# Outdoor drop-out fuse cutout, 12 kV, load-break

## Who needs it and why
Utilities protect branch lines and pole transformers with a single-pole fuse. The crew must be able to see from the ground that it has blown, and to switch off a loaded branch with a plain insulated stick and no extra tool.

## Goals
- A blown fuse drops open by itself and hangs at least 120° from closed.
- It breaks load current safely, however slowly the lineman pulls.
- The fuse holder lifts out by stick and is re-fused on the ground.

## Ratings
- 12 kV, 50 Hz, 100 A continuous
- Breaks 100 A load and 6.3 kA fault
- Withstands 75 kV impulse, and 42 kV for one minute
- Creepage to earth at least 240 mm; air clearance to earth at least 120 mm

## Fits
- Bracket: level flat arm, two M12 bolts 35 mm apart
- Line side: cable lug to DIN 46235 for M8
- Load side: bare conductor, 4 to 13 mm diameter
- Button-head fuse link to IEEE C37.42: 19 mm button, 8 mm sheath 140 mm long, 5 mm tail
- Stick hook: eyes at least 25 mm clear

## Loads and limits
- Opens with at most 200 N at the stick; withstands a 200 N pull, and a sudden 200 N shove when closing
- Conductors put up to 100 N on each terminal
- At most 8 kg without the bracket
- Installed and closed, fits a box 550 × 500 × 150 mm
- Outdoors, −40 to +40 °C, rain and ice

## Volume and maker
- 20,000 a year
- A line-hardware maker with press, machining, welding and assembly shops. Its regular suppliers cover ceramics, plastics and rubber moulding, composites, all common castings, forging, extrusion, sintering, springs, fasteners, sheet work and plating.

**Design reasoning**

## What the ratings and the stick ask for

Three events size the cutout: closing by stick, the gas pressure of a fault, and the drop that follows it.

- **Closing.** A sudden 200 N counts double. At the ring, 290 mm from the hinge, it gives 400 × 290/317 = 366 N at the closing stop.
- **Fault.** Gas pressure is unknown until the breaking test. I assume 20 MPa in the tube.
- **Dropping open.** The holder falls onto a rigid stop. I estimate 10 kN there, to be tested. At about 15 mm from the hinge axis that is a 150 N·m couple.

The bracket arm is level, so the mounting tang is bent to lean the insulator 20°. A freed holder then falls outward, to a stop at 160°, where its tube is plumb.

## Three choices that set the layout

| Question | Taken | Rejected | Why it loses |
|---|---|---|---|
| Insulator | Porcelain, 60 mm core | Silicone sheds on a 16 mm glass-fibre rod | A 168 N pull at the upper end bends the rod 168 × 163³/(3 × 40,000 × 3,217) = 1.9 mm and tilts the contact. A thicker rod would cure it, but porcelain should keep within the mass limit, by estimate |
| Release after a fault | Folding joint at the lower end, held by the link's tail | Latch at the upper end | The tail leaves at the open lower end; a steel rod up to a top latch would bridge the insulation |
| Load break | Sprung blade in an arc chute | Rigid arm in the same chute | The rigid arm's tip moves only as fast as the hand |

## Insulator and its three inserts

The porcelain is 360 mm long with twelve sheds, ten of them 91 mm across. Steel inserts are cemented into undercut cavities. Their flat buried ends cannot turn, and the end inserts' notches resist pull-out. One end insert serves both ends: two ribs on its face key the guide stem at the top and the hinge at the bottom.

## Holding the cap, and letting it go

The cap's 45° nose sits in a socket in the upper contact. A coil spring behind gives 73,000 × 2.2⁴/(8 × 20.8³ × 4) = 5.9 N/mm, and 68 N at 11.5 mm deflection. The copper strip alone could not do this: 68 N × 67 mm on its 24 × 1.5 section is about 500 MPa, beyond its yield.

The cap lifts the contact 2.5 mm to leave. Spring and strip then press with about 100 N. With friction of 0.2 on the 45° flank that needs 150 N at the cap, or 150 × 347/290 = 180 N at the ring.

## The fold that drops the fuse

The toggle pin sits 34 mm above the hinge axis and 20 mm outward. The link's tail holds a sprung flipper, whose hooks hold the toggle. When the element melts, the flipper throws the tail out and the hooks leave their catch. The catch face lies about 35° off their path, so they slip at any friction below 0.7. The joint folds 65° and the tube sinks 38 mm. The contact can follow only 4.5 mm, so the cap comes free.

## Breaking load at the spring's speed

Pulling the ring frees the cap first. Tabs on two fingers still hold the blade, which carries the current and winds its torsion spring from about 0.37 to 0.74 N·m (185,000 × 2⁴/(64 × 13 × 6.7) = 531 N·mm per radian, or 9.3 N·mm per degree, at 40° and 80°). The blade slips off after turning 40° and snaps back through a 4 mm slot, with 1 mm clear on each side. The acetal walls give off gas that helps quench the arc.

## Current paths

The upper contact has 36 mm² away from its holes, or 2.8 A/mm². The two lower leaves have 30 mm² together beyond their rivet holes, or 3.3 A/mm². At the rivet holes each path narrows to about 23 mm², or 4.3 A/mm². The terminals lie directly on the contacts, so galvanised steel is not in the main path.

## Materials and processes at 20,000 a year

| Pieces | Material | Process | What it asks of the shape |
|---|---|---|---|
| Insulator | Porcelain | Turned green, glazed, fired | Round roots, loose fits |
| Inserts | C45 | Drop-forged, drilled, galvanised | Draft, round edges |
| Cement | Cement | Poured in a jig | Open gap round the insert |
| Guide stem, fork | S355 | Bent, welded, then galvanised | Generous bends |
| Hood, carrier, chute bracket | S235 | Stamped, galvanised | Rivet holes larger by the zinc |
| Terminals | Copper ETP, tinned | Stamped | Inside radius equal to thickness |
| Upper contact | CuCr1Zr, silvered | Stamped | Large radii |
| Lower contact, fingers, blade | Phosphor bronze, silvered | Stamped | Large radii where bent |
| Blade yoke; flipper | Silvered brass C260; stainless 304 | Stamped | Holes clear of bends |
| Hinge, trunnion, ferrules | Bronze CuAl10 | Investment cast, machined | A heavy place for the gate |
| Conductor clamp | Brass CC754S, tinned | Investment cast | Same |
| Cap | Brass C360, silvered | Turned from hexagon bar | Thread relief |
| Fuse tube; liner | Wound GRP; vulcanised fibre | Sawn from wound tube; wound | Even wall |
| Chute halves | Acetal | Injection moulded | Draft, thin ribs |
| Pins, pivot | Stainless 304 | Cold-headed | No undercuts |
| Springs | Stainless 301 | Coiled or stamped | Coils clear of solid |
| Spring arbor | Brass C260 | Sawn tube | None |

Bought: fuse link, bolts, nuts, washers, screws, rivets, spring pins, and the transit tie that holds the flipper until installation.

## Order of assembly

1. Cement the three inserts into the insulator.
2. Build the hood with its contact, spring and carrier. Weld and galvanise the guide. Bolt both and the terminal to the upper insert.
3. Rivet the lower contact and backup springs to the hinge; bolt it and its terminal to the lower insert.
4. Close the chute round its fingers and screw it to the carrier. Close-fitting screws aim it at the blade.
5. Bond and pin liner, tube and ferrules. Add yoke, blade, spring and pivot, then trunnion and flipper.
6. Fit link, cap and tail bolt; hang the holder in and swing it shut.

## Check against the brief

- **Creepage 240 mm:** met, about 270 mm. Five large sheds give 197, the small shed and end 37, the waist 36.
- **Clearance 120 mm:** met, over 140 mm.
- **Hangs at 120° or more:** met. The stop is at 160°, and the holder's own weight rests it an estimated 10 to 15° short of that.
- **Box:** met, about 482 × 445 × 127 mm, measured along and square to the insulator.
- **Mass 8 kg:** estimated 7.2 kg; to be weighed.
- **Eyes 25 mm:** met, 30 mm in the ring and 26 mm in the lifting eye.
- **Lifting out and re-fusing:** drawn, to be tried with a stick. From 60° of swing the 11 mm stubs lift out of their open 11.6 mm pockets; on the ground, cap and tail bolt unscrew.
- **Bracket, lug, conductor and link:** met. The tang has 14 mm holes 35 mm apart, the line terminal an M8 stud. The clamp takes 3.3 to 14.6 mm. The link's button seats on a 22 mm neck bored 14 mm, and the tube's bore is 17.5 mm.
- **Terminal load 100 N:** met. The upper, longer terminal sees about 51 MPa at its bolt hole, against 180 MPa yield for half-hard copper, which the drawing must specify. Conductors pulling opposite ways put about 42 N·m on the mounting tang, and the weight adds 10. The tang is 13 mm thick, with a section modulus of 379 mm³ at its inner hole, bevelled edges included, so that is 52,000/379 = 140 MPa. At 7 mm, with 127 mm³, it would be 410 MPa, above C45's yield of about 340 MPa. The worst case sets the 13 mm: the shove below with the conductors still pulling, (69,000 + 42,000)/379 = 290 MPa, where 7 mm would see 870 MPa.
- **Stick pull 200 N:** met. With the weight, a pull square to the insulator puts about 70 MPa in the tang at its inner hole. One 45° below level puts 49,500/379 = 130 MPa there, or 240 MPa with the conductors pulling too; a 7 mm tang would see 390 MPa from the steep pull alone.
- **Opening pull 200 N:** to be tested. The 180 N estimate leaves little for rough or iced contacts: a friction of 0.25 already gives 200 N. If the test confirms that, the contact spring must be softer.
- **Closing shove:** the guide stem reaches about 290 MPa at its bolt hole against 355 MPa yield; to be tested by slamming. At the tang a shove 45° upward, counted double, puts 69,000/379 = 180 MPa, where 7 mm would see 540 MPa.
- **100 A heating, withstand voltages, load and fault breaking:** to be tested. Slot width and release angle, about 18° of holder swing, are my estimates.
- **−40 to +40 °C, sun, rain and ice:** to be tested. The acetal must be a sunlight-stabilised grade. The finger tips have 1.8 mm to the ends of their acetal pockets, which shrink about 0.5 mm.

**Weak spots.** The rigid open stop is the main one. Lobes, stops and 6 mm pins are sized for 10 kN, but the same couple held steadily would put about 515 MPa in the lower insert and 400 MPa in the tang, both above C45's yield. The blow is short, but unless a drop test shows a smaller couple, the insert must grow from 8 to at least 10 mm and the tang from 13 to at least 15 mm, or 18 mm to bear it with the conductors pulling too. The blade's spring hook also passes the chute closely, so their least gap has still to be worked out with tolerances, and the open holder has no lock. If it jumped out on the rebound it would fall on whoever stands below, so before release the drop test must also show that it stays in its pockets; if it does not, the hinge needs a keeper there that the stick can still lift it past.

design.py (build123d, millimetres) builds the pieces and their assembly, and ends with product, the parts list, where each made piece names the folder of its shop programs. Its other words: bodies: what moves as one, the first standing still; joins: how the copies of a body hold; joints: a tree, each at 0 in the pose drawn; after: joints that move first; holds_by: the pair that keeps a setting, or hand, or load; loose: taken away before the rest moves; flexible: thin and springy; stops: copies that meet at the end of a range; followers: pushed along until they touch; springs: their two ends; cables: drawn only; order: each copy with the way it comes from, and how far; show: about six seconds of the product at work; stands: false if it is held, hung or bolted down; mounted: what a wall, door or bench holds; tube: a soft hose that may be pinched shut; flexes: a piece that bends as the hinge; in_place: wound, tied or threaded where it sits; yearly: how many are made in a year; spec: the ratings, loads, sizes and flows of such a product; turn: leaves its place by turning; tools: tool points with their payload. Part 1 of 2:

FILE: design.py
"""Load-break drop-out fuse cutout, 12 kV, 100 A.

Pieces are drawn in side view: X runs along the insulator toward the hinge, Y toward the fuse tube, Z toward the chute's side."""
from math import cos, degrees, radians, sin, tan

from build123d import *


# Insulator and inserts
HALF_LENGTH, CORE_R, WAIST_R, WAIST_HALF = 180, 30, 40, 32
SHED_R, SMALL_SHED_R, SHEDS, FIRST_SHED, SHED_PITCH, SHED_ROOT, SHED_TIP = 45.5, 37.5, 5, 47, 17, 12, 6
INSULATOR_END = [(140, 32, 2), (144, 36.5, 3), (HALF_LENGTH, 33.5, 7)]
END_CAVITY, MID_CAVITY, CAVITY_L, CAVITY_PAST, END_FILL, MID_FILL = 16, 24, 36, 12, 29, 35  # oblong cavities, floors past the axis, cement levels
UNDERCUT, UNDERCUT_H = 3, 12  # locks the cement in the porcelain
INSERT_X, INSERT_T, BOLT_Y, BOLT_HOLE, SQUARE_HOLE = 163, 8, 65, 9, 9
INSERT_HALF, INSERT_TOP, BEVEL = 17.25, 77, 30  # the head's bevelled edges key the hood between its flanks
KEY_RIB_Z, KEY_RIB_W, KEY_RIB_L, KEY_RIB_H = 10.7, 6, 18, 2.5  # two ribs key the guide stem between them, or the hinge by its grooves
END_SHANK = [(14, -8, 4), (14, 2, 3), (10, 7, 3), (14, 14, 6), (14, 50)]  # flat and notched, so it neither turns nor draws out
MID_SHANK = [(0, 6), (8, 5, 3), (8, -55, 4), (2, -62), (0, -62)]
MID_PADDLE = [(-14, 8, 4), (14, 8, 4), (14, -20, 4), (-14, -20, 4)]  # keys the mounting insert in its cement
TANG_Y, TANG_ANGLE, TANG_L, TANG_W, TANG_T = -58, 20, 68, 32, 13
TANG_SHOULDER = [(-17, 6), (-4, TANG_W / 2, 6)]  # the flat spreads from the shank, and has its whole width at the knee
TANG_HOLE, TANG_HOLE_END, TANG_HOLE_PITCH = 14, 15, 35  # two M12 bolts of a crossarm bracket

# Fuse tube, cap and link
TUBE_Y, TUBE_D, LINER_D, BORE, BOND = 164, 27, 20.5, 17.5, 0.1
SHOULDER_X, MOUTH_X, FERRULE_D, UPPER_L, LOWER_L, UPPER_FLOOR, LOWER_LIP = -113, 197, 32, 45, 41, 7, 3
TUBE_X, TUBE_L = SHOULDER_X + UPPER_FLOOR, MOUTH_X - LOWER_LIP - SHOULDER_X - UPPER_FLOOR
KEY_D, KEY_L, KEY_TILT, KEY_SINK, KEY_X = 4, 5, 48, 6, (-93, 187.5)  # radial spring pins key the ferrules to the tube's wall
NECK_D, NECK_PITCH, NECK_L, NECK_BORE, RELIEF_W, RELIEF_D = 22, 1.5, 13, 14, 3, 19.6  # M22 x 1.5
BUTTON_D, BUTTON_T, SHEATH_D, SHEATH_L, TAIL_D = 19, 2.5, 8, 140, 5  # button-head link, IEEE C37.42
CAP_AF, CAP_L, CAP_CROWN, CAP_CHAMFER, CAP_RELIEF_D, NOSE_H = 28, 19, 5, 4, 22.6, 3.5
CAP_X = SHOULDER_X - NECK_L - BUTTON_T - CAP_CROWN
RING_AT, RING_D, RING_EYE, RING_T = (36, 50), 39, 30, 6
RING_WEB = [(4, 13), (5, 21, 4), (20, 25, 8), (23, 38), (33, 32.5), (33, 13)]

# Upper contact group, from the upper frame bolt
HOOD_T, HOOD_R, HOOD_W, HOOD_DEEP, HOOD_FROM, HOOD_TO = 2.5, 2, 40, 24, -18, 135
STRIP_T, STRIP_W, STRIP_R, FOOT = 1.5, 24, 4, 12
HOOD_IN = -INSERT_T / 2
HOOD_OUT = HOOD_IN - HOOD_T
STRIP_OUT, WINDOW_Y, WINDOW_L = HOOD_OUT - STRIP_T, 38, 14  # the contact comes out through the hood's web, and the terminal lies on it
SOCKET_Y, SOCKET_D, SOCKET_H, CAP_GAP = TUBE_Y - BOLT_Y, 9, 4.5, 1  # socket for the cap's nose
PAD_X = CAP_X + INSERT_X - CAP_GAP - STRIP_T  # the contact's back, under its spring
CONTACT = [(STRIP_OUT + STRIP_T / 2, -FOOT), (STRIP_OUT + STRIP_T / 2, 34), (PAD_X + STRIP_T / 2, 84), (PAD_X + STRIP_T / 2, 113), (18, 130)]  # under the hood
SEAT_D, SEAT_H, GUIDE_D, GUIDE_HOLE, GUIDE_HEAD, TENON_D, FOLLOW = 12, 3, 6, 7, 10, 4, 4.5  # spring seat, guide pin, its free travel
CONTACT_SPRING = dict(wire=2.2, outer=23, active_coils=4, free_length=42.5, fitted_length=PAD_X - HOOD_IN)
RIVET_D, RIVET_HOLE, HOOD_RIVETS = 4, 4.2, [(22, -6), (22, 6)]
SMALL_RIVET_D, SMALL_RIVET_HOLE, ZINC = 3, 3.2, 0.2  # holes in galvanised pieces are larger by the zinc
ROD_D, STEM_R, STEM_Y, FORK_R, FORK_HALF = 8, 16, 69, 12, 21.5
STEM_W, STEM_EDGE = 18, 3.5  # the stem is a round-edged bar, for it takes the closing blow
STEM_X = (INSERT_T + ROD_D) / 2
STEM = [(STEM_X, -FOOT, 0), (STEM_X, 35, 0), (37, STEM_Y, 0), (64, STEM_Y, 0)]
PRONG = [(55, STEM_Y - ROD_D, FORK_HALF), (69, 115, FORK_HALF), (54, 127, FORK_HALF + 4)]
FORK = [(x, y, -z) for x, y, z in PRONG[::-1]] + PRONG

# Terminals
TERMINAL_T, UPPER_W, UPPER_LEG_Y, UPPER_STUD_X, STUD_STANDOFF = 5, 32, -21, -59, 14  # the upper nut stands open for the line's lug
LOWER_W, LOWER_LEG_Y, LOWER_LEG_ANGLE, LOWER_LEG_L, LOWER_STUD, LEAD_ANGLE, LEAD_L = 40, -25, -12, 39, 22, 52, 20
CLAMP_L, CLAMP_W, CLAMP_H, CLAMP_SLOT, CLAMP_CROWN = 25, 44, 13, 14, 20  # it rocks on its far lip, and its crown keeps the washer square
GROOVE_Y, GROOVES = 11.5, ((7.5, 7), (4, 3))  # radius and depth, for conductors of 7.3 to 14.6 and of 3.3 to 7.3
FRAME_BOLT_L, STUD_L, SQUARE_L, M8_PITCH, WASHER_T, LOCK_T = 35, 40, 3, 1.25, 1.6, 2

# Hinge group, from the trunnion's axis
HINGE = (213, 116)
WEB_X, WEB_T, WEB_TOP, WEB_END = INSERT_X + INSERT_T / 2 - HINGE[0], 6, -26, -62
NOTCH_Y, NOTCH_HALF = INSERT_TOP - HINGE[1], 10  # lets the flipper by as the holder is lifted out
CHEEK_IN, CHEEK_OUT, CHEEK_FOOT, GUSSET_IN = 27.5, 33.5, -45, 20.5  # widths
HORN_FLARE = [(-17, CHEEK_IN), (-27, CHEEK_IN + 2.5), (-50, CHEEK_IN + 2.5), (-50, CHEEK_IN)]  # the horns funnel the cams in
STUB_D, POCKET_D, SWING = 11, 11.6, 160
CHEEK = [(WEB_X, CHEEK_FOOT), (-42, -8, 2), (-9, -9, 6), (-3, -POCKET_D / 2), (0, -POCKET_D / 2), (0, POCKET_D / 2), (-9.5, POCKET_D / 2, 2),
         (-14, 10.5, 3), (-27, 11.5, 1), (-27, 14.5, 1), (-19, 15, 10), (19, 10.5, 6), (21, -2.5, 6), (-29, -40, 4), (-33, CHEEK_FOOT)]
CHEEK_RIB = [(-35, -39.5), (8, -4.5)]
STOP_WAY, OPEN_STOP = 10, [(9.5, 0), (9.5, -8.5), (11.5, -8.5), (19, -3)]  # its face meets the cam's lobe just past plumb
KEEPER, LUGS_IN = [(-24, -9), (-24, -16), (-11.5, -13), (-11, -11.5), (-13.7, -9)], 18  # holds the closed holder's cam against the recoil of a fault
CAM_AT, CAM_R, CAM_HUB, CAM_OUT, BODY_HALF = (-4.5, 0), 12.2, 8.5, CHEEK_IN - 0.3, 13.5
LOBE_R, LOBE_SPAN, LOBE_LEAD = 20, 33, 1.5  # the lobes steady the closing holder between the horns
LEAF_ANGLE, LEAF_L, LEAF_IN, LEAF_OUT, BACKUP_T = 15, 42.5, 17, 27, 0.8  # lower contact leaves, clear of the ferrule
HINGE_RIVETS = [(-32, side * (LEAF_IN + LEAF_OUT) / 2) for side in (-1, 1)]
TOGGLE, FOLD, LUG_R, LUG_IN, LUG_OUT = (-34, 20), 65, 7.5, 8.5, 14  # folded, the tube has sunk far enough to draw the blade from its latch
PIN, PIN_HOLE = dict(d=6, head=9, head_t=1.2, bore=4.2, roll=8.5, roll_t=0.8, deep=2), 6.1
EYE_AT, EYE_W, EYE_L, EYE_T, KEYHOLE, KEYHOLE_W = (-36.5, -3), 26, 32, 3, (-13, 7), 13
WALL_TOP, WALL_IN, POST = 23.5, 8.5, (-13.5, -10.5, 28)
CLAMP_WAY, CLAMP_FACE, SEAT_HALF, TAIL_THREAD, TAIL_BOLT_L, TAIL_PINCH = 240, 21, 11, 8, 16, 3  # the tail bolt, and the tail as it squeezes it
TAIL_WASHER_D, TAIL_WASHER_T = 24, 2  # keeps the turning head off the strands
TOE = [(-19, 17.2), (-15, 17.8)]  # the face of the catch, 35 degrees off the path of the flipper's hooks, so that they slip even when dry
FLIPPER_T, FLIPPER_HALF, FLIPPER_HUB, FLIPPER_X, FLIPPER_FROM, FLIPPER_TO, FLIP = 1.5, 8.1, 7.5, 19, 8, 29, 55
FLIPPER_SPRING = dict(d=1.6, r=6.1, pitch=1.7, arrive=308, leave=90, coils=6, tail=13, preload=100)
ARBOR_D, ARBOR_BORE, ARBOR_L = 10, 6.2, 12.8  # the bush inside its coil
TIE_Y, TIE_W, TIE_T, TIE_OFF = 24, 3.6, 1.2, 110  # the tie holds the flipper shut in transit, and is taken off before use

# Load-break blade, from its pivot
PIVOT, CHUTE_Z = (-75, 136), 45  # the chute's offset
BLADE_T, BLADE_W, BLADE_R, BLADE_HUB, BLADE_LEAN, BLADE_KNEE = 2, 17, 34, 10, 100, 110
BLADE_REACH, BLADE_WAY, TIP_WAY = 174, 218, 280  # the leg inside the chute; its end is cut back, so that it clears the tabs before the dimples
PAD_Z, PEG_D, PEG_L, PEG_Y, YOKE_T, YOKE_X, YOKE_FROM, YOKE_TO, STOP_Y = 17, 5, 10, 28, 2, 13, -10, 10, 22
PIVOT_D, PIVOT_HEAD, PIVOT_HEAD_T, PIVOT_KEY, PIVOT_KEY_DEEP, PLAY = 10, 15, 2.5, 4, 3, 0.2
PIVOT_THREAD, PIVOT_THREAD_L, PIVOT_STUD, PIVOT_HOLE = 8, 16, 30, 8.4
WAVE_D, WAVE_BORE, WAVE_T, WAVE_GAP = 20, 10.5, 0.2, 0.8  # a light wave washer presses the silvered blade on its yoke
YOKE_Z = CHUTE_Z - BLADE_T / 2 - YOKE_T  # the back of the leg under the blade
BLADE_SPRING = dict(d=2, r=6.5, pitch=2.5, arrive=249, leave=128, coils=6, tail=34, preload=40)  # its tail bears on the ferrule's peg
HOOK_LEG = 32.4  # a short leg, so that the hook passes the chute's nose while the latched blade turns

# Arc chute, from the middle of its root
CHUTE = (-212, 96, CHUTE_Z)
CHUTE_EDGE = [(-31.5, 0, 2), (40, 0, 2), (108.5, 91, 30), (127.5, 146, 12), (102, 156, 12), (101, 193, 14), (19, 236, 24), (-6, 170, 100), (-31.5, 84, 60)]
SLOT, WALL, RIB_TOP, RIB_W, DRAFT = 4, 2.5, 10, 2, 0.6  # slot and depths
RIB_NODE, RIB_PITCH, RIB_WAYS = (49.3, 122), 32.5, (99.5, 36.5)
NODE_D, EJECTOR_NODES = 4.2, [(i, j) for i in (-1, 0, 1) for j in (-1, 0, 1)]
FLARE_AT, FLARE_WAY, OUTER_FLARE, INNER_FLARE = (2, 190), 70, 30, 24  # the mouth's angles; the cap passes the inner one
POCKET_W, POCKET_L, POCKET_TOP, POCKET_RAMP = 33, 88, 13, 16
BOSSES, BOSS_D, BOSS_NEAR, BOSS_FAR = [(-11.5, 167), (-36, 62), (102, 75.5), (64.5, 25.5)], 10, 12.5, 5
ROOT_SCREWS, M4_HOLE = [(-23, 9), (23, 9)], 4.5
PLATE_T, FLANGE_FROM, FLANGE_TO = 3, -30, -1
FLANGE_SCREWS, FITTED_HOLE = [(-24.5, -14), (-6.5, -14)], 4.1  # the screws fill their holes, and so aim the chute at the blade
FLANGE_X = STRIP_OUT - INSERT_X - CHUTE[0]
FINGER_T, FINGER_W, FINGER_R, FINGER_RIVETS = 0.8, 26, 1.6, [(-6, 20), (6, 20)]
FINGER_Z, TAB_W, TAB_GAP, LATCH_Y, SPRING_Y = (PLATE_T + FINGER_T) / 2, 10, 0.6, 75, 68
DIMPLE_D, DIMPLE_H, DIMPLE_X, DIMPLE_Y = 2.5, 0.45, 9.5, 73  # beside the tab, they carry the current until after it has let go
FINGER = [(13, FINGER_Z), (80.5, FINGER_Z), (83.5, 3.6)]  # the flared tip stays clear of its pocket's end, also in frost
TAB = [(79.5, FINGER_Z), (78.5, FINGER_Z), (LATCH_Y, (FINGER_T + TAB_GAP) / 2)]
FINGER_SPRING = dict(wire=0.7, outer=7, active_coils=4, free_length=13, fitted_length=POCKET_TOP - WALL - PLATE_T / 2 - FINGER_T)

UP = (Align.CENTER, Align.CENTER, Align.MIN)
DOWN = (Align.CENTER, Align.CENTER, Align.MAX)
TO_X, FROM_X, TO_Y, FROM_Y, OVER = Rot(0, 90, 0), Rot(0, -90, 0), Rot(-90, 0, 0), Rot(90, 0, 0), Rot(180, 0, 0)  # where Z then points


def polar(r, angle, start=(0, 0)):
    return start[0] + r * cos(radians(angle)), start[1] + r * sin(radians(angle))


def outline(corners):
    """A face from its corners, (x, y) or (x, y, radius)."""
    with BuildSketch() as sketch:
        with BuildLine():
            FilletPolyline(*[c[:2] for c in corners], radius=[c[2] if len(c) > 2 else 0 for c in corners], close=True)
        make_face()
    return sketch.sketch


def strip(middle, thick, radius):
    """The section of a bent strip from its middle line and inside radius."""
    with BuildSketch() as sketch:
        with BuildLine():
            FilletPolyline(*middle, radius=radius + thick / 2)
        trace(line_width=thick)
    return sketch.sketch


def prism(face, start, end, plane=Plane.XY, taper=0):
    with BuildPart() as part:
        with BuildSketch(plane.offset(start)):
            add(face)
        extrude(amount=end - start, taper=taper)
    return part.part


def turned(corners, axis):
    with BuildPart() as part:
        with BuildSketch():
            add(outline(corners))
        revolve(axis=axis)
    return part.part


def rod(path, d):
    with BuildPart() as part:
        with BuildSketch(Plane(path @ 0, z_dir=path % 0)):
            Circle(d / 2)
        sweep(path=path)
    return part.part


def sleeve(outer, inner, length):
    with BuildPart() as part:
        Cylinder(outer / 2, length, align=UP)
        Cylinder(inner / 2, length, align=UP, mode=Mode.SUBTRACT)
    return part.part


def emboss(face, top, high, thick):
    """Raises a cone of 45 degrees from a face of the sheet in hand."""
    with Locations(face):
        Cone(top / 2 + high, top / 2, high, align=UP)
        with Locations((0, 0, -thick)):
            Cone(top / 2 + high, top / 2, high, align=UP, mode=Mode.SUBTRACT)


def pierce(places, d, plane=Plane.XY):
    """Holes right through the piece in hand."""
    with BuildSketch(plane) as holes:
        with Locations(*places):
            Circle(d / 2)
    extrude(holes.sketch, amount=100, both=True, mode=Mode.SUBTRACT)


def cavity(wide, level=60):
    """An oblong cavity along Y, undercut at both ends of its floor."""
    floor = Plane.ZX.offset(-CAVITY_PAST)
    with BuildPart() as room:
        with BuildSketch(floor):
            SlotOverall(CAVITY_L + 2 * UNDERCUT, wide)
        extrude(amount=UNDERCUT_H)
        fillet(room.faces().sort_by(Axis.Y)[0].edges(), 3)
        with BuildSketch(floor.offset(UNDERCUT_H)):
            SlotOverall(CAVITY_L, wide)
        extrude(amount=CAVITY_PAST + level - UNDERCUT_H)
    return room.part


def make_insulator():
    half = [(WAIST_HALF, WAIST_R, 7), (WAIST_HALF + 3, CORE_R, 3)]
    for x in range(FIRST_SHED, FIRST_SHED + SHEDS * SHED_PITCH, SHED_PITCH):
        half += [(x - SHED_ROOT / 2, CORE_R, 2.8), (x - SHED_TIP / 2, SHED_R, 3.4), (x + SHED_TIP / 2, SHED_R, 3.4), (x + SHED_ROOT / 2, CORE_R, 2.8)]
    x += SHED_PITCH
    half += [(x - SHED_ROOT / 2, CORE_R, 2.8), (x - 2, SMALL_SHED_R, 3), (x + 2, SMALL_SHED_R, 3), (x + 5, 32, 2), *INSULATOR_END, (HALF_LENGTH, 0)]
    with BuildPart() as insulator:
        add(turned(half[::-1] + [(-x, *rest) for x, *rest in half], Axis.X))
        with Locations((-INSERT_X, 0), (INSERT_X, 0)):
            add(cavity(END_CAVITY), mode=Mode.SUBTRACT)
        add(OVER * cavity(MID_CAVITY), mode=Mode.SUBTRACT)
    return insulator.part


def key_ribs(wider=0, longer=0):
    """The ribs on an end insert's face, beside its bolt hole."""
    with BuildPart() as ribs:
        with BuildSketch(Plane.YZ):
            with GridLocations(0, 2 * KEY_RIB_Z, 1, 2):
                RectangleRounded(KEY_RIB_L + longer, KEY_RIB_W + 2 * wider, 2.5)
        extrude(amount=KEY_RIB_H + 2 * wider, taper=BEVEL)
    return ribs.part


def make_end_insert(machined=True):
    head = [(8, 38), (INSERT_HALF, 46, 4), (INSERT_HALF, INSERT_TOP, 3)]
    with BuildPart() as insert:
        for half, draft in ((END_SHANK, 7), (head, BEVEL)):
            with BuildSketch(Plane.ZY):
                add(outline(half + [(-z, *rest) for z, *rest in half[::-1]]))
            extrude(amount=INSERT_T / 2, both=True, taper=draft)
        add(Pos(INSERT_T / 2, BOLT_Y) * key_ribs())
        if machined:
            pierce([(BOLT_Y, 0)], BOLT_HOLE, Plane.YZ)
    return insert.part


TANG = Plane((0, TANG_Y, 0), x_dir=(*polar(1, TANG_ANGLE - 90), 0), z_dir=(*polar(1, TANG_ANGLE), 0))
TANG_HOLES = [(TANG_L - TANG_HOLE_END - k * TANG_HOLE_PITCH, 0) for k in (0, 1)]


def make_mounting_insert(machined=True):
    straight, knee = Plane(TANG.origin, x_dir=(0, -1, 0), z_dir=(1, 0, 0)), Plane(TANG.origin, z_dir=(*polar(1, 90 + TANG_ANGLE / 2), 0))
    flats = [(straight, [*TANG_SHOULDER, (TANG_T, TANG_W / 2)], Keep.TOP), (TANG, [(-TANG_T, TANG_W / 2), (TANG_L, TANG_W / 2, 10)], Keep.BOTTOM)]
    with BuildPart() as insert:
        add(turned(MID_SHANK, Axis.Y))
        with BuildSketch(Plane.ZY):
            add(outline(MID_PADDLE))
        extrude(amount=INSERT_T / 2, both=True, taper=7)
        for plane, half, side in flats:
            with BuildPart():
                with BuildSketch(plane):
                    add(outline([(x, -z, *rest) for x, z, *rest in half] + half[::-1]))
                extrude(amount=TANG_T / 2, both=True, taper=25)
                split(bisect_by=knee, keep=side)
        if machined:
            with Locations(*[TANG.location * Pos(p) for p in TANG_HOLES]):
                Cylinder(TANG_HOLE / 2, 2 * TANG_T, mode=Mode.SUBTRACT)
    return insert.part


def make_end_cement():
    return cavity(END_CAVITY, END_FILL) - make_end_insert()


def make_middle_cement():
    return OVER * cavity(MID_CAVITY, MID_FILL) - make_mounting_insert()


def make_hood():
    web, side, edge = HOOD_OUT + HOOD_T / 2, (HOOD_W - HOOD_T) / 2, HOOD_OUT + HOOD_DEEP
    with BuildPart() as hood:
        add(prism(strip([(-side, edge), (-side, web), (side, web), (side, edge)], HOOD_T, HOOD_R), HOOD_FROM, HOOD_TO, Plane.ZX))
        flank = outline([(HOOD_OUT, HOOD_FROM), (8, HOOD_FROM, 3), (edge, HOOD_FROM + 7, 3), (edge, HOOD_TO, 10), (HOOD_OUT, HOOD_TO)])
        add(prism(flank, -HOOD_W, HOOD_W), mode=Mode.INTERSECT)
        emboss(Pos(HOOD_IN, SOCKET_Y) * TO_X, SEAT_D, SEAT_H, HOOD_T)
        pierce([(SOCKET_Y, 0)], GUIDE_HOLE, Plane.YZ)
        pierce([(0, 0)], BOLT_HOLE, Plane.YZ)
        pierce(HOOD_RIVETS, RIVET_HOLE + ZINC, Plane.YZ)
        with BuildSketch(Plane.YZ):
            with Locations((WINDOW_Y, 0)):
                RectangleRounded(WINDOW_L, STRIP_W + 1, 1)
        extrude(amount=HOOD_OUT, mode=Mode.SUBTRACT)
    return hood.part


def make_upper_contact():
    with BuildPart() as contact:
        add(prism(strip(CONTACT, STRIP_T, STRIP_R), -STRIP_W / 2, STRIP_W / 2))
        emboss(Pos(PAD_X, SOCKET_Y) * FROM_X, SOCKET_D, SOCKET_H, STRIP_T)
        pierce([(0, 0)], BOLT_HOLE, Plane.YZ)
        pierce([*HOOD_RIVETS, (SOCKET_Y, 0)], RIVET_HOLE, Plane.YZ)
    return contact.part


GUIDE_L = PAD_X - SOCKET_H - (HOOD_OUT + SEAT_H) + FOLLOW
GUIDE_HEAD_T, SET_D, SET_T = 2, 6, 1.2  # the guide pin's head and riveted end


def make_guide_pin():
    with BuildPart() as pin:
        Cylinder(GUIDE_D / 2, GUIDE_L, align=UP)
        with Locations((0, 0, GUIDE_L)):
            Cylinder(GUIDE_HEAD / 2, GUIDE_HEAD_T, align=UP)
        Cylinder(TENON_D / 2, STRIP_T, align=DOWN)
        with Locations((0, 0, -STRIP_T)):
            Cylinder(SET_D / 2, SET_T, align=DOWN)
    return pin.part


def make_coil_spring(wire, outer, fitted_length, **_):  # the room that the coils take
    return sleeve(outer, outer - 2 * wire, fitted_length)


def make_guide_stem():
    with BuildPart() as stem:
        with BuildLine():
            FilletPolyline(*STEM, radius=STEM_R)
        with BuildSketch(Plane.ZX.offset(-FOOT)):
            with Locations((0, STEM_X)):
                RectangleRounded(STEM_W, ROD_D, STEM_EDGE)
        sweep()
        pierce([(0, 0)], BOLT_HOLE, Plane.YZ)
    return stem.part


def make_guide_fork():
    with BuildLine() as path:
        FilletPolyline(*FORK, radius=FORK_R)
    return rod(path.wire(), ROD_D)


def terminal(middle, wide, bolts):
    with BuildPart() as bracket:
        add(prism(strip(middle, TERMINAL_T, TERMINAL_T), -wide / 2, wide / 2))
        with Locations(*bolts):  # square, for the carriage bolts' necks
            Box(SQUARE_HOLE, SQUARE_HOLE, TERMINAL_T, align=DOWN, mode=Mode.SUBTRACT)
    return bracket.part


LOWER_FOOT = INSERT_T / 2 + WEB_T + STRIP_T + TERMINAL_T / 2
LOWER_KNEE = (LOWER_FOOT, LOWER_LEG_Y)
UPPER_BOLT = Pos(STRIP_OUT - TERMINAL_T, 0) * FROM_X
LOWER_BOLT = Pos(LOWER_FOOT + TERMINAL_T / 2, 0) * TO_X
UPPER_STUD = Pos(UPPER_STUD_X, UPPER_LEG_Y + TERMINAL_T / 2) * TO_Y  # M8 stud for a DIN 46235 cable lug
CLAMP_STUD = Pos(LOWER_KNEE) * Rot(0, 0, LOWER_LEG_ANGLE) * Pos(LOWER_STUD, TERMINAL_T / 2) * TO_Y


def make_upper_terminal():
    x = STRIP_OUT - TERMINAL_T / 2
    return terminal([(x, FOOT), (x, UPPER_LEG_Y), (UPPER_STUD_X - FOOT, UPPER_LEG_Y)], UPPER_W, [UPPER_BOLT, UPPER_STUD])


def make_lower_terminal():
    toe = polar(LOWER_LEG_L, LOWER_LEG_ANGLE, LOWER_KNEE)
    return terminal([(LOWER_FOOT, FOOT), LOWER_KNEE, toe, polar(LEAD_L, LEAD_ANGLE, toe)], LOWER_W, [LOWER_BOLT, CLAMP_STUD])


def make_clamp():
    with BuildPart() as clamp:
        with BuildSketch(Plane.YZ):
            with Locations((0, CLAMP_H - CLAMP_CROWN)):
                Circle(CLAMP_CROWN)
            Rectangle(CLAMP_W, 2 * CLAMP_H, align=(Align.CENTER, Align.MIN), mode=Mode.INTERSECT)
            add(outline([(-CLAMP_W / 2, 0), (CLAMP_W / 2, 0), (CLAMP_W / 2, CLAMP_H - 2, 6), (-CLAMP_W / 2, CLAMP_H - 2, 6)]))
            for side, (radius, deep) in zip((1, -1), GROOVES):
                with Locations((side * GROOVE_Y, deep - radius)):
                    Circle(radius, mode=Mode.SUBTRACT)
        extrude(amount=CLAMP_L / 2, both=True)
        side = outline([(-CLAMP_L / 2, 0), (CLAMP_L / 2, 0), (CLAMP_L / 2, 6, 2), (8, CLAMP_H + 1), (-8, CLAMP_H + 1), (-CLAMP_L / 2, 6, 2)])
        add(prism(side, -CLAMP_W, CLAMP_W, Plane.XZ), mode=Mode.INTERSECT)
        with BuildSketch():
            RectangleRounded(SQUARE_HOLE, CLAMP_SLOT, 1)
        extrude(amount=CLAMP_H + 1, mode=Mode.SUBTRACT)
    return clamp.part


STOP_FACE = [polar(LOBE_R, STOP_WAY), polar(11, STOP_WAY)]


def horn_flare():
    return prism(outline(HORN_FLARE), -20, 0, Plane.XZ)


def make_hinge(machined=True):
    with BuildPart() as hinge:
        with BuildSketch(mode=Mode.PRIVATE) as cheek:
            add(outline(CHEEK))
            Circle(POCKET_D / 2, mode=Mode.SUBTRACT)
        add(prism(cheek.sketch, CHEEK_IN, CHEEK_OUT))
        fillet([e for e in hinge.edges().group_by(Axis.Z)[-1] if e.center().Y > CHEEK_FOOT + 1], 0.8)
        with BuildSketch(Plane.XY.offset(CHEEK_OUT)):
            SlotArc(Edge.make_line(*CHEEK_RIB), 3)
        extrude(amount=1.5, taper=20)
        add(horn_flare(), mode=Mode.SUBTRACT)
        add([prism(outline(lug), LUGS_IN, CHEEK_IN) for lug in (OPEN_STOP + STOP_FACE, KEEPER)])
        add(prism(outline([(WEB_X, WEB_END), (-40, WEB_END), (-33, CHEEK_FOOT), (WEB_X, CHEEK_FOOT)]), GUSSET_IN, CHEEK_OUT))
        add(prism(outline([(WEB_X, WEB_END), (WEB_X + WEB_T, WEB_END), (WEB_X + WEB_T, WEB_TOP), (WEB_X, WEB_TOP, 2)]), 0, CHEEK_IN))
        add(prism(outline([(CHEEK_FOOT, CHEEK_OUT), (WEB_END, CHEEK_OUT), (WEB_END, GUSSET_IN + 3)]), WEB_X, 0, Plane.YZ), mode=Mode.SUBTRACT)
        add(prism(outline([(NOTCH_Y, 0), (NOTCH_Y, NOTCH_HALF, 2), (WEB_TOP, NOTCH_HALF + 4), (WEB_TOP, 0)]), WEB_X, WEB_X + WEB_T, Plane.YZ), mode=Mode.SUBTRACT)
        mirror(about=Plane.XY)
        add(Pos(WEB_X, BOLT_Y - HINGE[1]) * key_ribs(wider=0.1, longer=1.5) + Pos(WEB_X, WEB_END) * key_ribs(wider=0.1), mode=Mode.SUBTRACT)
        if machined:
            pierce([(BOLT_Y - HINGE[1], 0)], BOLT_HOLE, Plane.YZ)
            pierce(HINGE_RIVETS, SMALL_RIVET_HOLE, Plane.YZ)
    return hinge.part


def leaf(depth, thick, radius, foot):
    """The section of a leaf that lies so deep behind the hinge's web and under the cam."""
    x, touch = WEB_X + WEB_T + depth + thick / 2, polar(CAM_R + depth + thick / 2, LEAF_ANGLE - 90, CAM_AT)
    knee = (x, touch[1] - (touch[0] - x) * tan(radians(LEAF_ANGLE)))
    return strip([(x, foot), knee, polar(LEAF_L - depth, LEAF_ANGLE, knee)], thick, radius)


def make_lower_contact():
    half = [(WEB_END, LOWER_W / 2, 3), (CHEEK_FOOT + 0.5, LOWER_W / 2, 1), (NOTCH_Y, LEAF_OUT, 2), (0, LEAF_OUT), (0, LEAF_IN), (-31, LEAF_IN, 2), (NOTCH_Y, NOTCH_HALF, 2)]
    with BuildPart() as contact:
        add(prism(leaf(0, STRIP_T, STRIP_R, WEB_END), -LEAF_OUT, LEAF_OUT))
        add(prism(outline(half[::-1] + [(y, -z, *r) for y, z, *r in half]), WEB_X, 20, Plane.YZ), mode=Mode.INTERSECT)
        pierce([(BOLT_Y - HINGE[1], 0)], BOLT_HOLE, Plane.YZ)
        pierce(HINGE_RIVETS, SMALL_RIVET_HOLE, Plane.YZ)
    return contact.part


def make_backup_spring():
    with BuildPart() as spring:
        with BuildSketch():
            add(leaf(STRIP_T, BACKUP_T, 6 * BACKUP_T, NOTCH_Y + 1))
        extrude(amount=(LEAF_OUT - LEAF_IN) / 2, both=True)
        pierce([(HINGE_RIVETS[0][0], 0)], SMALL_RIVET_HOLE, Plane.YZ)
    return spring.part


LIP, LEDGE = (polar(run, 180 - FLIP, polar(FLIPPER_HUB, 270 - FLIP)) for run in (-25, 20))
TRUNNION_POCKET = [LIP, (30, 30), (-24, 30), (-24, LEDGE[1], 1), LEDGE]  # for the flipper; its floor is the anvil
TAIL_SEAT = Rot(0, 0, CLAMP_WAY) * Pos(CLAMP_FACE, 0) * TO_X
TOGGLE_GRIP, FLIPPER_GRIP = 2 * LUG_OUT, 2 * CHEEK_OUT + 1


def make_trunnion(machined=True):
    seat, shoulder, flank = polar(CLAMP_FACE, CLAMP_WAY), polar(LUG_R, 180 + FOLD, TOGGLE), STOP_WAY + SWING
    with BuildPart() as trunnion:
        with BuildSketch():
            add(outline([(-49, 9), (-30, -12), polar(SEAT_HALF, CLAMP_WAY - 90, seat), polar(SEAT_HALF, CLAMP_WAY + 90, seat), (12, -4, 8), (9, 9, 8), (POST[1], 13, 3),
                         (POST[1], POST[2], 1), (POST[0], POST[2], 1), (POST[0], WALL_TOP), (TOGGLE[0], WALL_TOP), polar(6, 90 + FOLD, shoulder)]))
            with Locations(TOGGLE):
                Circle(LUG_R - 0.5)
            with Locations(EYE_AT):  # lifting eye for the stick
                SlotOverall(EYE_L + 2 * EYE_T, EYE_W + 2 * EYE_T, rotation=90)
                SlotOverall(EYE_L, EYE_W, rotation=90, mode=Mode.SUBTRACT)
        extrude(amount=BODY_HALF)
        with BuildSketch(Plane.XY.offset(LUG_IN - 0.3)):  # room for the ferrule's lug, whose edge stops the fold
            with Locations(TOGGLE):
                Circle(LUG_R + 0.3)
                Rectangle(2 * LUG_R + 0.6, 20, align=(Align.CENTER, Align.MIN))
                Rectangle(2 * LUG_R, 20, rotation=FOLD, align=(Align.CENTER, Align.MIN))
        extrude(amount=BODY_HALF, mode=Mode.SUBTRACT)
        add(prism(outline(TRUNNION_POCKET), 0, WALL_IN), mode=Mode.SUBTRACT)
        add(prism(outline([(-60, KEYHOLE[0]), (EYE_AT[0], KEYHOLE[0]), (EYE_AT[0], KEYHOLE[1]), (-60, KEYHOLE[1])]), 0, KEYHOLE_W / 2), mode=Mode.SUBTRACT)
        with BuildSketch(mode=Mode.PRIVATE) as cam:  # the lobe's flank meets the hinge's stop
            Circle(LOBE_R)
            add(outline([(0, 0), polar(30, flank), polar(30, flank + LOBE_SPAN)]), mode=Mode.INTERSECT)
            with Locations(CAM_AT):
                Circle(CAM_R)
            add(outline([(0, 0), polar(30, flank), (-30, -30), (30, -20)]), mode=Mode.INTERSECT)
            Circle(CAM_HUB)
        lead = Cone(LOBE_R - LOBE_LEAD + CAM_OUT, LOBE_R - LOBE_LEAD, CAM_OUT, align=UP, mode=Mode.PRIVATE)
        add(prism(cam.sketch, BODY_HALF, CAM_OUT) & lead)
        with BuildSketch(Plane.XY.offset(BODY_HALF)):
            Circle(STUB_D / 2)
        extrude(amount=FLIPPER_GRIP / 2 - BODY_HALF)
        mirror(about=Plane.XY)
        if machined:
            pierce([(0, 0), TOGGLE], PIN_HOLE)
            with Locations(TAIL_SEAT):
                Cylinder(TAIL_THREAD / 2, CLAMP_FACE - 4, align=DOWN, mode=Mode.SUBTRACT)
    return trunnion.part


def make_pin(grip, d, head, head_t, bore, roll, roll_t, deep):
    """A semi-tubular pin, its hollow end rolled over."""
    with BuildPart() as pin:
        Cylinder(d / 2, grip)
        with Locations((0, 0, -grip / 2)):
            Cylinder(head / 2, head_t, align=DOWN)
        with Locations((0, 0, grip / 2)):
            Cylinder(roll / 2, roll_t, align=UP)
            Cylinder(bore / 2, 2 * deep, mode=Mode.SUBTRACT)
    return pin.part


def make_flipper():
    t, hub = FLIPPER_T, FLIPPER_HUB
    web, side, fold = FLIPPER_X - t / 2, FLIPPER_HALF - t / 2, FLIPPER_X - 2 * t
    hook = [(TOE[0][0] + 0.5, 21, 1), (TOE[0][0] + 0.5, TOE[0][1] + 0.1), TOE[1], (TOE[1][0], 12, 2)]  # over the ferrule's catch
    ear = outline([(-3.8, 0.7 - hub, 6.7), (9, -hub, 1), (13, FLIPPER_FROM, 1), (fold, FLIPPER_FROM), (fold, FLIPPER_TO), (fold - 0.5, FLIPPER_TO),
                   (fold - 0.5, 35, 2), (11.5, 38, 1), (11.5, 11, 3), (-5, 11, 4), (-10.5, 22, 2), *hook])
    with BuildPart() as flipper:
        add(prism(strip([(-side, fold - 0.5), (-side, web), (side, web), (side, fold - 0.5)], t, t), FLIPPER_FROM, FLIPPER_TO, Plane.ZX))
        add(prism(ear, FLIPPER_HALF - t, FLIPPER_HALF))
        add(prism(ear, -FLIPPER_HALF, t - FLIPPER_HALF))
        add(prism(strip([(web, FLIPPER_TO - 1), (web, 34), (12, 34)], t, 2), -3.5, 3.5))  # the tail rides on this tongue, between the ears
        pierce([(0, 0)], PIN_HOLE)
    return flipper.part


def torsion_spring(leg, d, r, pitch, arrive, leave, coils, tail, **_):
    """A coil about Z, drawn as a ring, with a straight tail and a bent leg."""
    high = pitch * (coils + (leave - arrive) % 360 / 360)
    first, last = polar(r, arrive - 90), polar(r, leave - 90)
    with BuildLine() as path:
        FilletPolyline((*last, high), *[(x, y, high + z) for x, y, z in leg], radius=2 * d)
    with BuildPart() as spring:
        with Locations((0, 0, -0.52 * d)):
            add(sleeve(2 * r + 1.04 * d, 2 * r - 1.04 * d, high + 1.04 * d))
        add(rod(Edge.make_line(polar(-tail, arrive, first), first), d))
        add(rod(path.wire(), d))
    return spring.part


FLIPPER_LEG = [(FLIPPER_SPRING["r"], 14, 0), (FLIPPER_X - FLIPPER_T - 0.45, 22, 0)]
BLADE_HOOK = polar(HOOK_LEG, BLADE_SPRING["leave"], polar(BLADE_SPRING["r"], BLADE_SPRING["leave"] - 90))
BLADE_LEG = [(*BLADE_HOOK, 0), (*BLADE_HOOK, 10.5), (*polar(13, -34, BLADE_HOOK), 10.5)]


def make_flipper_spring():
    return torsion_spring(FLIPPER_LEG, **FLIPPER_SPRING)


def make_arbor():
    return sleeve(ARBOR_D, ARBOR_BORE, ARBOR_L)


def make_blade_spring():
    return torsion_spring(BLADE_LEG, **BLADE_SPRING)


def make_transit_tie():
    loop = [(POST[0], -BODY_HALF), (POST[1], -BODY_HALF), (FLIPPER_X, -FLIPPER_HALF), (FLIPPER_X, FLIPPER_HALF), (POST[1], BODY_HALF), (POST[0], BODY_HALF)]
    with BuildPart() as tie:
        with BuildSketch(Plane.ZX.offset(TIE_Y)):
            offset(add(outline([(z, x) for x, z in loop])), TIE_T)
            add(outline([(z, x) for x, z in loop]), mode=Mode.SUBTRACT)
        extrude(amount=TIE_W)
        with Locations((FLIPPER_X - 3, TIE_Y + TIE_W / 2, FLIPPER_HALF + TIE_T)):
            Box(6.4, 5.6, 4.6, align=UP)
            with Locations(Pos(0, 0, 2.5) * Rot(0, 0, -19)):
                Box(38, TIE_W, TIE_T, align=(Align.MIN, Align.CENTER, Align.CENTER))
    return tie.part


def key_seat(x):
    """Where a ferrule's pin enters, Z pointing out."""
    return Pos(x, 0) * Rot(-KEY_TILT, 0, 0) * Pos(0, 0, FERRULE_D / 2)


def key_hole(x):
    """A pin's countersunk hole through the wall of the ferrule in hand."""
    with Locations(key_seat(x)):
        CounterSinkHole(KEY_D / 2, KEY_SINK / 2, KEY_L, 90)


def make_tube():
    with BuildPart() as tube:
        with Locations(TO_X):
            add(sleeve(TUBE_D, LINER_D, TUBE_L))
        with Locations(*[key_seat(x - TUBE_X) for x in KEY_X]):
            Cylinder(KEY_D / 2 + BOND, FERRULE_D / 2, align=DOWN, mode=Mode.SUBTRACT)
    return tube.part


def make_liner():
    return sleeve(LINER_D - 4 * BOND, BORE, TUBE_L)


LUG_AT = (PIVOT[0] - SHOULDER_X, PIVOT[1] - TUBE_Y)


def make_upper_ferrule(machined=True):
    with BuildPart() as ferrule:
        add(turned([(-NECK_L, 0), (-NECK_L, NECK_D / 2 - 1), (1 - NECK_L, NECK_D / 2), (-RELIEF_W, NECK_D / 2), (-RELIEF_W, RELIEF_D / 2), (0, RELIEF_D / 2),
                    (0, FERRULE_D / 2), (UPPER_L, FERRULE_D / 2, 0.8), (UPPER_L, 0)], Axis.X))
        add(prism(outline(RING_WEB), -2, 2))
        with Locations(Pos(RING_AT) * FROM_Y):  # pull ring
            add(turned([(RING_EYE / 2, -RING_T / 2, 2), (RING_D / 2, -RING_T / 2, 2), (RING_D / 2, RING_T / 2, 2), (RING_EYE / 2, RING_T / 2, 2)], Axis.Y))
        with BuildSketch():  # lug and pad for the blade's yoke
            with Locations(LUG_AT):
                Circle(10)
                Rectangle(12, PEG_Y + 5, align=(Align.CENTER, Align.MIN))
        extrude(amount=PAD_Z)
        with Locations((LUG_AT[0], LUG_AT[1] + PEG_Y, PAD_Z)):
            Cylinder(PEG_D / 2, PEG_L, align=UP)
        bumper = BOLT_Y + STEM_Y + ROD_D / 2 - TUBE_Y  # meets the guide stem
        add(prism(outline([(6, bumper, 1), (12, bumper, 1), (15, -14), (4, -14)]), -3, 3))
        with Locations(Pos(UPPER_FLOOR, 0) * TO_X):
            Cylinder(TUBE_D / 2 + BOND, UPPER_L, align=UP, mode=Mode.SUBTRACT)
        pierce([(0, 0)], NECK_BORE, Plane.YZ)
        if machined:
            pierce([LUG_AT], PIVOT_HOLE)
            key_hole(KEY_X[0] - SHOULDER_X)
    return ferrule.part


def from_mouth(x, y, *radius):
    return HINGE[0] + x - MOUTH_X, HINGE[1] + y - TUBE_Y, *radius


def make_lower_ferrule(machined=True):
    (x, y), (back, stop) = from_mouth(*TOGGLE), from_mouth(TOE[0][0] - 4, WALL_TOP)
    with BuildPart() as ferrule:
        add(prism(outline([(x - LUG_R, -7), (x - LUG_R, -16.5), (back, -16.5), (back, stop), (0, stop), (0, -7)]), 0, LUG_OUT))  # pad and toggle stop
        with BuildSketch(Plane.XY.offset(LUG_IN)):
            with Locations((x, y)):
                Circle(LUG_R)
                Rectangle(2 * LUG_R, 12, align=(Align.CENTER, Align.MIN))
        extrude(amount=LUG_OUT - LUG_IN)
        catch = [(TOE[0][0] - 4, WALL_TOP), (TOE[0][0] - 4, 13, 1), (TOE[1][0], 13, 2), TOE[1], TOE[0], (TOE[0][0], WALL_TOP)]
        add(prism(outline([from_mouth(*p) for p in catch]), 0, WALL_IN - 0.3))
        mirror(about=Plane.XY)
        add(turned([(-LOWER_L, 0), (-LOWER_L, FERRULE_D / 2, 0.8), (0, FERRULE_D / 2, 1.5), (0, 0)], Axis.X))
        with Locations(Pos(-LOWER_LIP, 0) * FROM_X):
            Cylinder(TUBE_D / 2 + BOND, LOWER_L, align=UP, mode=Mode.SUBTRACT)
        pierce([(0, 0)], BORE + 1.5, Plane.YZ)
        if machined:
            pierce([(x, y)], PIN_HOLE)
            key_hole(KEY_X[1] - MOUTH_X)
    return ferrule.part


NOSE_R = SOCKET_D / 2 + SOCKET_H + CAP_GAP


def make_cap():
    """Z runs from the crown into the thread."""
    corner = CAP_AF / 2 / cos(radians(30))
    with BuildPart() as cap:
        with BuildSketch():
            RegularPolygon(CAP_AF / 2, 6, major_radius=False)
        extrude(amount=CAP_L)
        Cone(corner - CAP_CHAMFER, corner - CAP_CHAMFER + CAP_L, CAP_L, align=UP, mode=Mode.INTERSECT)
        Cone(NOSE_R - NOSE_H, NOSE_R, NOSE_H, align=DOWN)
        with Locations((0, 0, CAP_CROWN)):
            Cylinder(NECK_D / 2, CAP_L, align=UP, mode=Mode.SUBTRACT)
            Cylinder(CAP_RELIEF_D / 2, RELIEF_W, align=UP, mode=Mode.SUBTRACT)
    return cap.part


def make_fuse_link():
    with BuildPart() as link:
        Cylinder(BUTTON_D / 2, BUTTON_T, align=DOWN)
        Cylinder(SHEATH_D / 2, SHEATH_L, align=UP)
    return link.part


def make_blade():
    knee = polar(BLADE_KNEE, BLADE_LEAN)
    corner = polar(BLADE_W / 2, BLADE_WAY - 90, polar(BLADE_REACH, BLADE_WAY, knee))
    with BuildPart() as blade:
        with BuildSketch() as plan:
            add(strip([(0, 0), knee, polar(BLADE_REACH + BLADE_W, BLADE_WAY, knee)], BLADE_W, BLADE_R - BLADE_W / 2))
            with Locations(corner):
                Rectangle(4 * BLADE_W, 2 * BLADE_W, rotation=TIP_WAY, align=(Align.CENTER, Align.MAX), mode=Mode.SUBTRACT)
            for vertex, radius in zip(plan.vertices().sort_by(Axis.X), (1, 4)):
                fillet(plan.vertices().sort_by_distance(vertex)[0], radius)
            Circle(BLADE_HUB)
        extrude(amount=BLADE_T / 2, both=True)
        pierce([(0, 0)], PIVOT_D + PLAY)
    return blade.part


STOP_X = (BLADE_W / 2 + STOP_Y * cos(radians(BLADE_LEAN))) / sin(radians(BLADE_LEAN))


def make_blade_yoke():
    t = YOKE_T
    web, fold, back, front, top = YOKE_X - t / 2, YOKE_X - 2 * t, PAD_Z + t / 2, YOKE_Z + t / 2, STOP_Y - t
    root = [(-10, -11, 9.5), (5, -11, 4), (fold - 0.5, YOKE_FROM), (fold, YOKE_FROM), (fold, YOKE_TO), (fold - 2, YOKE_TO, 1), (fold - 2, YOKE_TO + 2.5, 1)]
    with BuildPart() as yoke:
        add(prism(strip([(back, fold - 1), (back, web), (front, web), (front, fold - 1)], t, t), YOKE_FROM, YOKE_TO, Plane.ZX))
        add(prism(outline([*root, (11, YOKE_TO + 2.5, 1), (11, 38, 3), (1, 47, 3), (-10, 41, 5)]), PAD_Z, PAD_Z + t))
        add(prism(outline([*root, (17, YOKE_TO + 2.5, 3), (17, top - 1, 3), (YOKE_X, top - 1), (YOKE_X, top), (STOP_X, top), (STOP_X, top - 1), (-10, 8, 8)]), YOKE_Z, YOKE_Z + t))
        add(prism(strip([(top - 1, front), (STOP_Y + t / 2, front), (STOP_Y + t / 2, front + 8)], t, t), STOP_X, YOKE_X, Plane.YZ))  # the blade's stop
        pierce([(0, PEG_Y)], PEG_D + PLAY)
        pierce([(0, 0)], PIVOT_HOLE)
        with Locations((0, 0, YOKE_Z)):
            Cylinder((PIVOT_D + PLAY) / 2, t, align=UP, mode=Mode.SUBTRACT)
    return yoke.part


PIVOT_L = CHUTE_Z + BLADE_T / 2 + WAVE_GAP - PAD_Z - YOKE_T


def make_blade_pivot():
    with BuildPart() as pivot:
        Cylinder(PIVOT_THREAD / 2, PIVOT_STUD, align=DOWN)
        Cylinder(PIVOT_D / 2, PIVOT_L, align=UP)
        with Locations((0, 0, PIVOT_L)):
            Cylinder(PIVOT_HEAD / 2, PIVOT_HEAD_T, align=UP)
        fillet(pivot.edges().sort_by(Axis.Z)[-1], 1)
        with BuildSketch(Plane.XY.offset(PIVOT_L + PIVOT_HEAD_T)):
            RegularPolygon(PIVOT_KEY / 2, 6, major_radius=False)
        extrude(amount=-PIVOT_KEY_DEEP, mode=Mode.SUBTRACT)
    return pivot.part


CARRIER_SCREWS = [(CHUTE[1] - BOLT_Y + y, CHUTE_Z + z) for y, z in FLANGE_SCREWS]


def make_carrier(machined=True):  # between the hood and the chute's bracket
    with BuildPart() as carrier:
        add(prism(outline([(14, -13, 3), (30, -13, 3), (30, 39, 3), (0, 39, 3), (0, 19, 3), (14, 19, 2)]), STRIP_OUT - PLATE_T, STRIP_OUT, Plane.YZ))
        pierce(HOOD_RIVETS, RIVET_HOLE + ZINC, Plane.YZ)
        if machined:
            pierce(CARRIER_SCREWS, FITTED_HOLE, Plane.YZ)
    return carrier.part


def make_chute_bracket(machined=True):
    t, rib = PLATE_T, FINGER_W / 2
    plan = [(CHUTE_EDGE[0][0], FLANGE_FROM, 16), (36, FLANGE_FROM), (36, FLANGE_TO), (32, FLANGE_TO, 2), (32, 16, 3), (rib, 16, 2), (rib, 25, 3), (-rib, 25, 3), (-rib, 16, 2), (CHUTE_EDGE[0][0], 16, 3)]
    with BuildPart() as bracket:
        add(prism(outline(plan), -t / 2, t / 2))
        add(prism(strip([(0, 35), (0, FLANGE_X + t / 2), (-23.5, FLANGE_X + t / 2)], t, t), FLANGE_FROM, FLANGE_TO, Plane.ZX))
        pierce(ROOT_SCREWS, M4_HOLE)
        pierce(FINGER_RIVETS, SMALL_RIVET_HOLE + ZINC)
        if machined:
            pierce(FLANGE_SCREWS, FITTED_HOLE, Plane.YZ)
    return bracket.part


def make_finger():
    with BuildPart() as finger:
        add(prism(strip(FINGER, FINGER_T, FINGER_R), -FINGER_W / 2, FINGER_W / 2, Plane.YZ))
        with Locations((0, LATCH_Y - 1.5, 0)):
            Box(TAB_W + 2.4, TAB[0][0] - 0.5 - LATCH_Y + 1.5, 10, align=(Align.CENTER, Align.MIN, Align.CENTER), mode=Mode.SUBTRACT)
        add(prism(strip(TAB, FINGER_T, FINGER_R), -TAB_W / 2, TAB_W / 2, Plane.YZ))  # latches the blade; its back is the lead-in
        for side in (-1, 1):
            emboss(Pos(side * DIMPLE_X, DIMPLE_Y, PLATE_T / 2) * OVER, DIMPLE_D, DIMPLE_H, FINGER_T)
        pierce(FINGER_RIVETS, SMALL_RIVET_HOLE)
    return finger.part


def flared(low, high, flare):
    """The layer between two heights, rising toward the chute's mouth."""
    way, rise = polar(1, FLARE_WAY), 100 * tan(radians(flare))
    section = outline([(-260, low), (0, low, 20), (100, low + rise), (100, high + rise), (0, high, 20), (-260, high)])
    return prism(section, -200, 200, Plane((*FLARE_AT, 0), x_dir=(*way, 0), z_dir=(way[1], -way[0], 0)))


def pocket(wall):
    """The room for a finger, or with no wall its outside."""
    half, top = POCKET_W / 2 - wall, POCKET_TOP - wall
    with BuildPart() as block:
        add(prism(outline([(-half, wall), (half, wall), (half, POCKET_L - wall, 3 - wall), (-half, POCKET_L - wall, 3 - wall)]), 0, top, taper=DRAFT))
        add(prism(outline([(0, RIB_TOP - wall), (2 * WALL, RIB_TOP - wall), (POCKET_RAMP, top), (0, top)]), -POCKET_W, POCKET_W, Plane.YZ), mode=Mode.SUBTRACT)
    return block.part


def chute_half(boss_high, boss_hole, flare):
    tall, floor, step = 45, SLOT / 2 + WALL, RIB_PITCH / sin(radians(RIB_WAYS[0] - RIB_WAYS[1]))
    edge = outline(CHUTE_EDGE)
    inside = offset(edge, -WALL - 0.2, kind=Kind.INTERSECTION)
    with BuildPart() as cells:
        add(prism(inside, 0, tall, taper=-DRAFT))
        add(flared(floor, tall, flare), mode=Mode.INTERSECT)
        for way in RIB_WAYS:
            with BuildSketch():
                with Locations(Pos(RIB_NODE) * Rot(0, 0, way)):
                    with GridLocations(0, RIB_PITCH, 1, 5):
                        Rectangle(400, RIB_W)
            extrude(amount=tall, taper=DRAFT, mode=Mode.SUBTRACT)
        with Locations(*[polar(i * step, RIB_WAYS[0], polar(j * step, RIB_WAYS[1], RIB_NODE)) for i, j in EJECTOR_NODES]):
            Cone(NODE_D / 2, NODE_D / 2 - 0.4, tall, align=UP, mode=Mode.SUBTRACT)
        add(pocket(0), mode=Mode.SUBTRACT)
    with BuildPart() as lands:  # they shut the slot along the top edge and beside the hood
        with BuildSketch():
            add(edge - inside)
            add(outline([(-40, 17), (36, 17), (36, 8), (130, 8), (130, 70), (-40, 185)]), mode=Mode.INTERSECT)
        extrude(amount=SLOT / 2)
    with BuildPart() as half:
        add(prism(edge, SLOT / 2, tall, taper=DRAFT))
        add(flared(SLOT / 2, RIB_TOP, flare), mode=Mode.INTERSECT)
        add(cells.part, mode=Mode.SUBTRACT)
        add(pocket(0) & flared(floor, tall, flare) & prism(inside, 0, tall))
        add(lands.part)
        with Locations(*[(x, y, PLATE_T / 2) for x, y in ROOT_SCREWS]):  # pads that clamp the bracket
            Cylinder(5, 1, align=UP)
        add(pocket(WALL), mode=Mode.SUBTRACT)
        with Locations((0, SPRING_Y, POCKET_TOP - WALL)):  # spigot for the finger's spring
            Cone(2.3, 2.6, 3, align=DOWN)
            Cone(1.2, 1.1, 3, align=DOWN, mode=Mode.SUBTRACT)
        with Locations(*[(x, y, SLOT / 2) for x, y in BOSSES]):
            Cylinder(BOSS_D / 2, SLOT / 2, align=DOWN)
            Cone(BOSS_D / 2, BOSS_D / 2 - 0.15, boss_high - SLOT / 2, align=UP)
        if boss_high == BOSS_NEAR:
            with Locations(*[(x, y, boss_high) for x, y in BOSSES]):
                Cone(3, 3.3, 1, align=DOWN, mode=Mode.SUBTRACT)
        pierce(BOSSES, boss_hole)
        pierce(ROOT_SCREWS, M4_HOLE)
    return half.part


def make_outer_chute():
    return chute_half(BOSS_NEAR, 3.4, OUTER_FLARE)


def make_inner_chute():
    return mirror(chute_half(BOSS_FAR, M4_HOLE, INNER_FLARE), about=Plane.XY)

# Standard parts
def make_carriage_bolt(length):
    with BuildPart() as bolt:
        with BuildSketch(Plane.XZ):
            with BuildLine():
                Polyline((0, 4.5), (0, 0), (10, 0))
                TangentArc((0, 4.5), (10, 0), tangent=(1, 0))
            make_face()
        revolve()
        Box(8, 8, SQUARE_L, align=DOWN)
        Cylinder(4, length, align=DOWN)
        chamfer(bolt.edges().sort_by(Axis.Z)[0], 0.75)
    return bolt.part


def make_nut(d, flats, high, collar=0):
    with BuildPart() as nut:
        with BuildSketch():
            RegularPolygon(flats / 2, 6, major_radius=False)
        extrude(amount=high)
        Cone(flats / 2 + 1.7 * high, flats / 2, high, align=UP, mode=Mode.INTERSECT)
        Cylinder(0.45 * flats, high + collar, align=UP)
        pierce([(0, 0)], d)
    return nut.part


def make_lock_washer():
    with BuildPart() as washer:
        add(sleeve(14.8, 8.1, LOCK_T))
        with Locations(Location((6, 0, LOCK_T / 2), (30, 0, 0))):
            Box(6, 0.5, 8, mode=Mode.SUBTRACT)
    return washer.part


def make_wave_washer():
    rise = (WAVE_GAP - WAVE_T) / 2
    rims = [Edge.make_spline([(*polar(d / 2, a), rise * (1 + cos(radians(3 * a)))) for a in range(0, 360, 10)], periodic=True) for d in (WAVE_BORE, WAVE_D)]
    with BuildPart() as washer:
        extrude(Face.make_surface_from_curves(*rims), amount=WAVE_T, dir=(0, 0, 1))
    return washer.part


def make_pan_screw(d, length, high=3.1):
    with BuildPart() as screw:
        Cylinder(4, high, align=UP)
        fillet(screw.edges().sort_by(Axis.Z)[-1], 1.7)
        Cylinder(d / 2, length, align=DOWN)
        with BuildSketch(Plane.XY.offset(high)):
            Rectangle(4.4, 1)
            Rectangle(1, 4.4)
        extrude(amount=-2, mode=Mode.SUBTRACT)
    return screw.part


def make_rivet(d, grip):
    with BuildPart() as rivet:
        Cylinder(0.875 * d, 0.6 * d, align=UP)
        fillet(rivet.edges().sort_by(Axis.Z)[-1], 0.55 * d)
        Cylinder(d / 2, grip / 2, align=DOWN)
        mirror(about=Plane.XY.offset(-grip / 2))
    return rivet.part


def make_key_pin():
    with BuildPart() as pin:
        add(sleeve(KEY_D, KEY_D - 1.6, KEY_L))
        Box(0.4, KEY_D, KEY_L, align=(Align.CENTER, Align.MIN, Align.MIN), mode=Mode.SUBTRACT)
    return pin.part
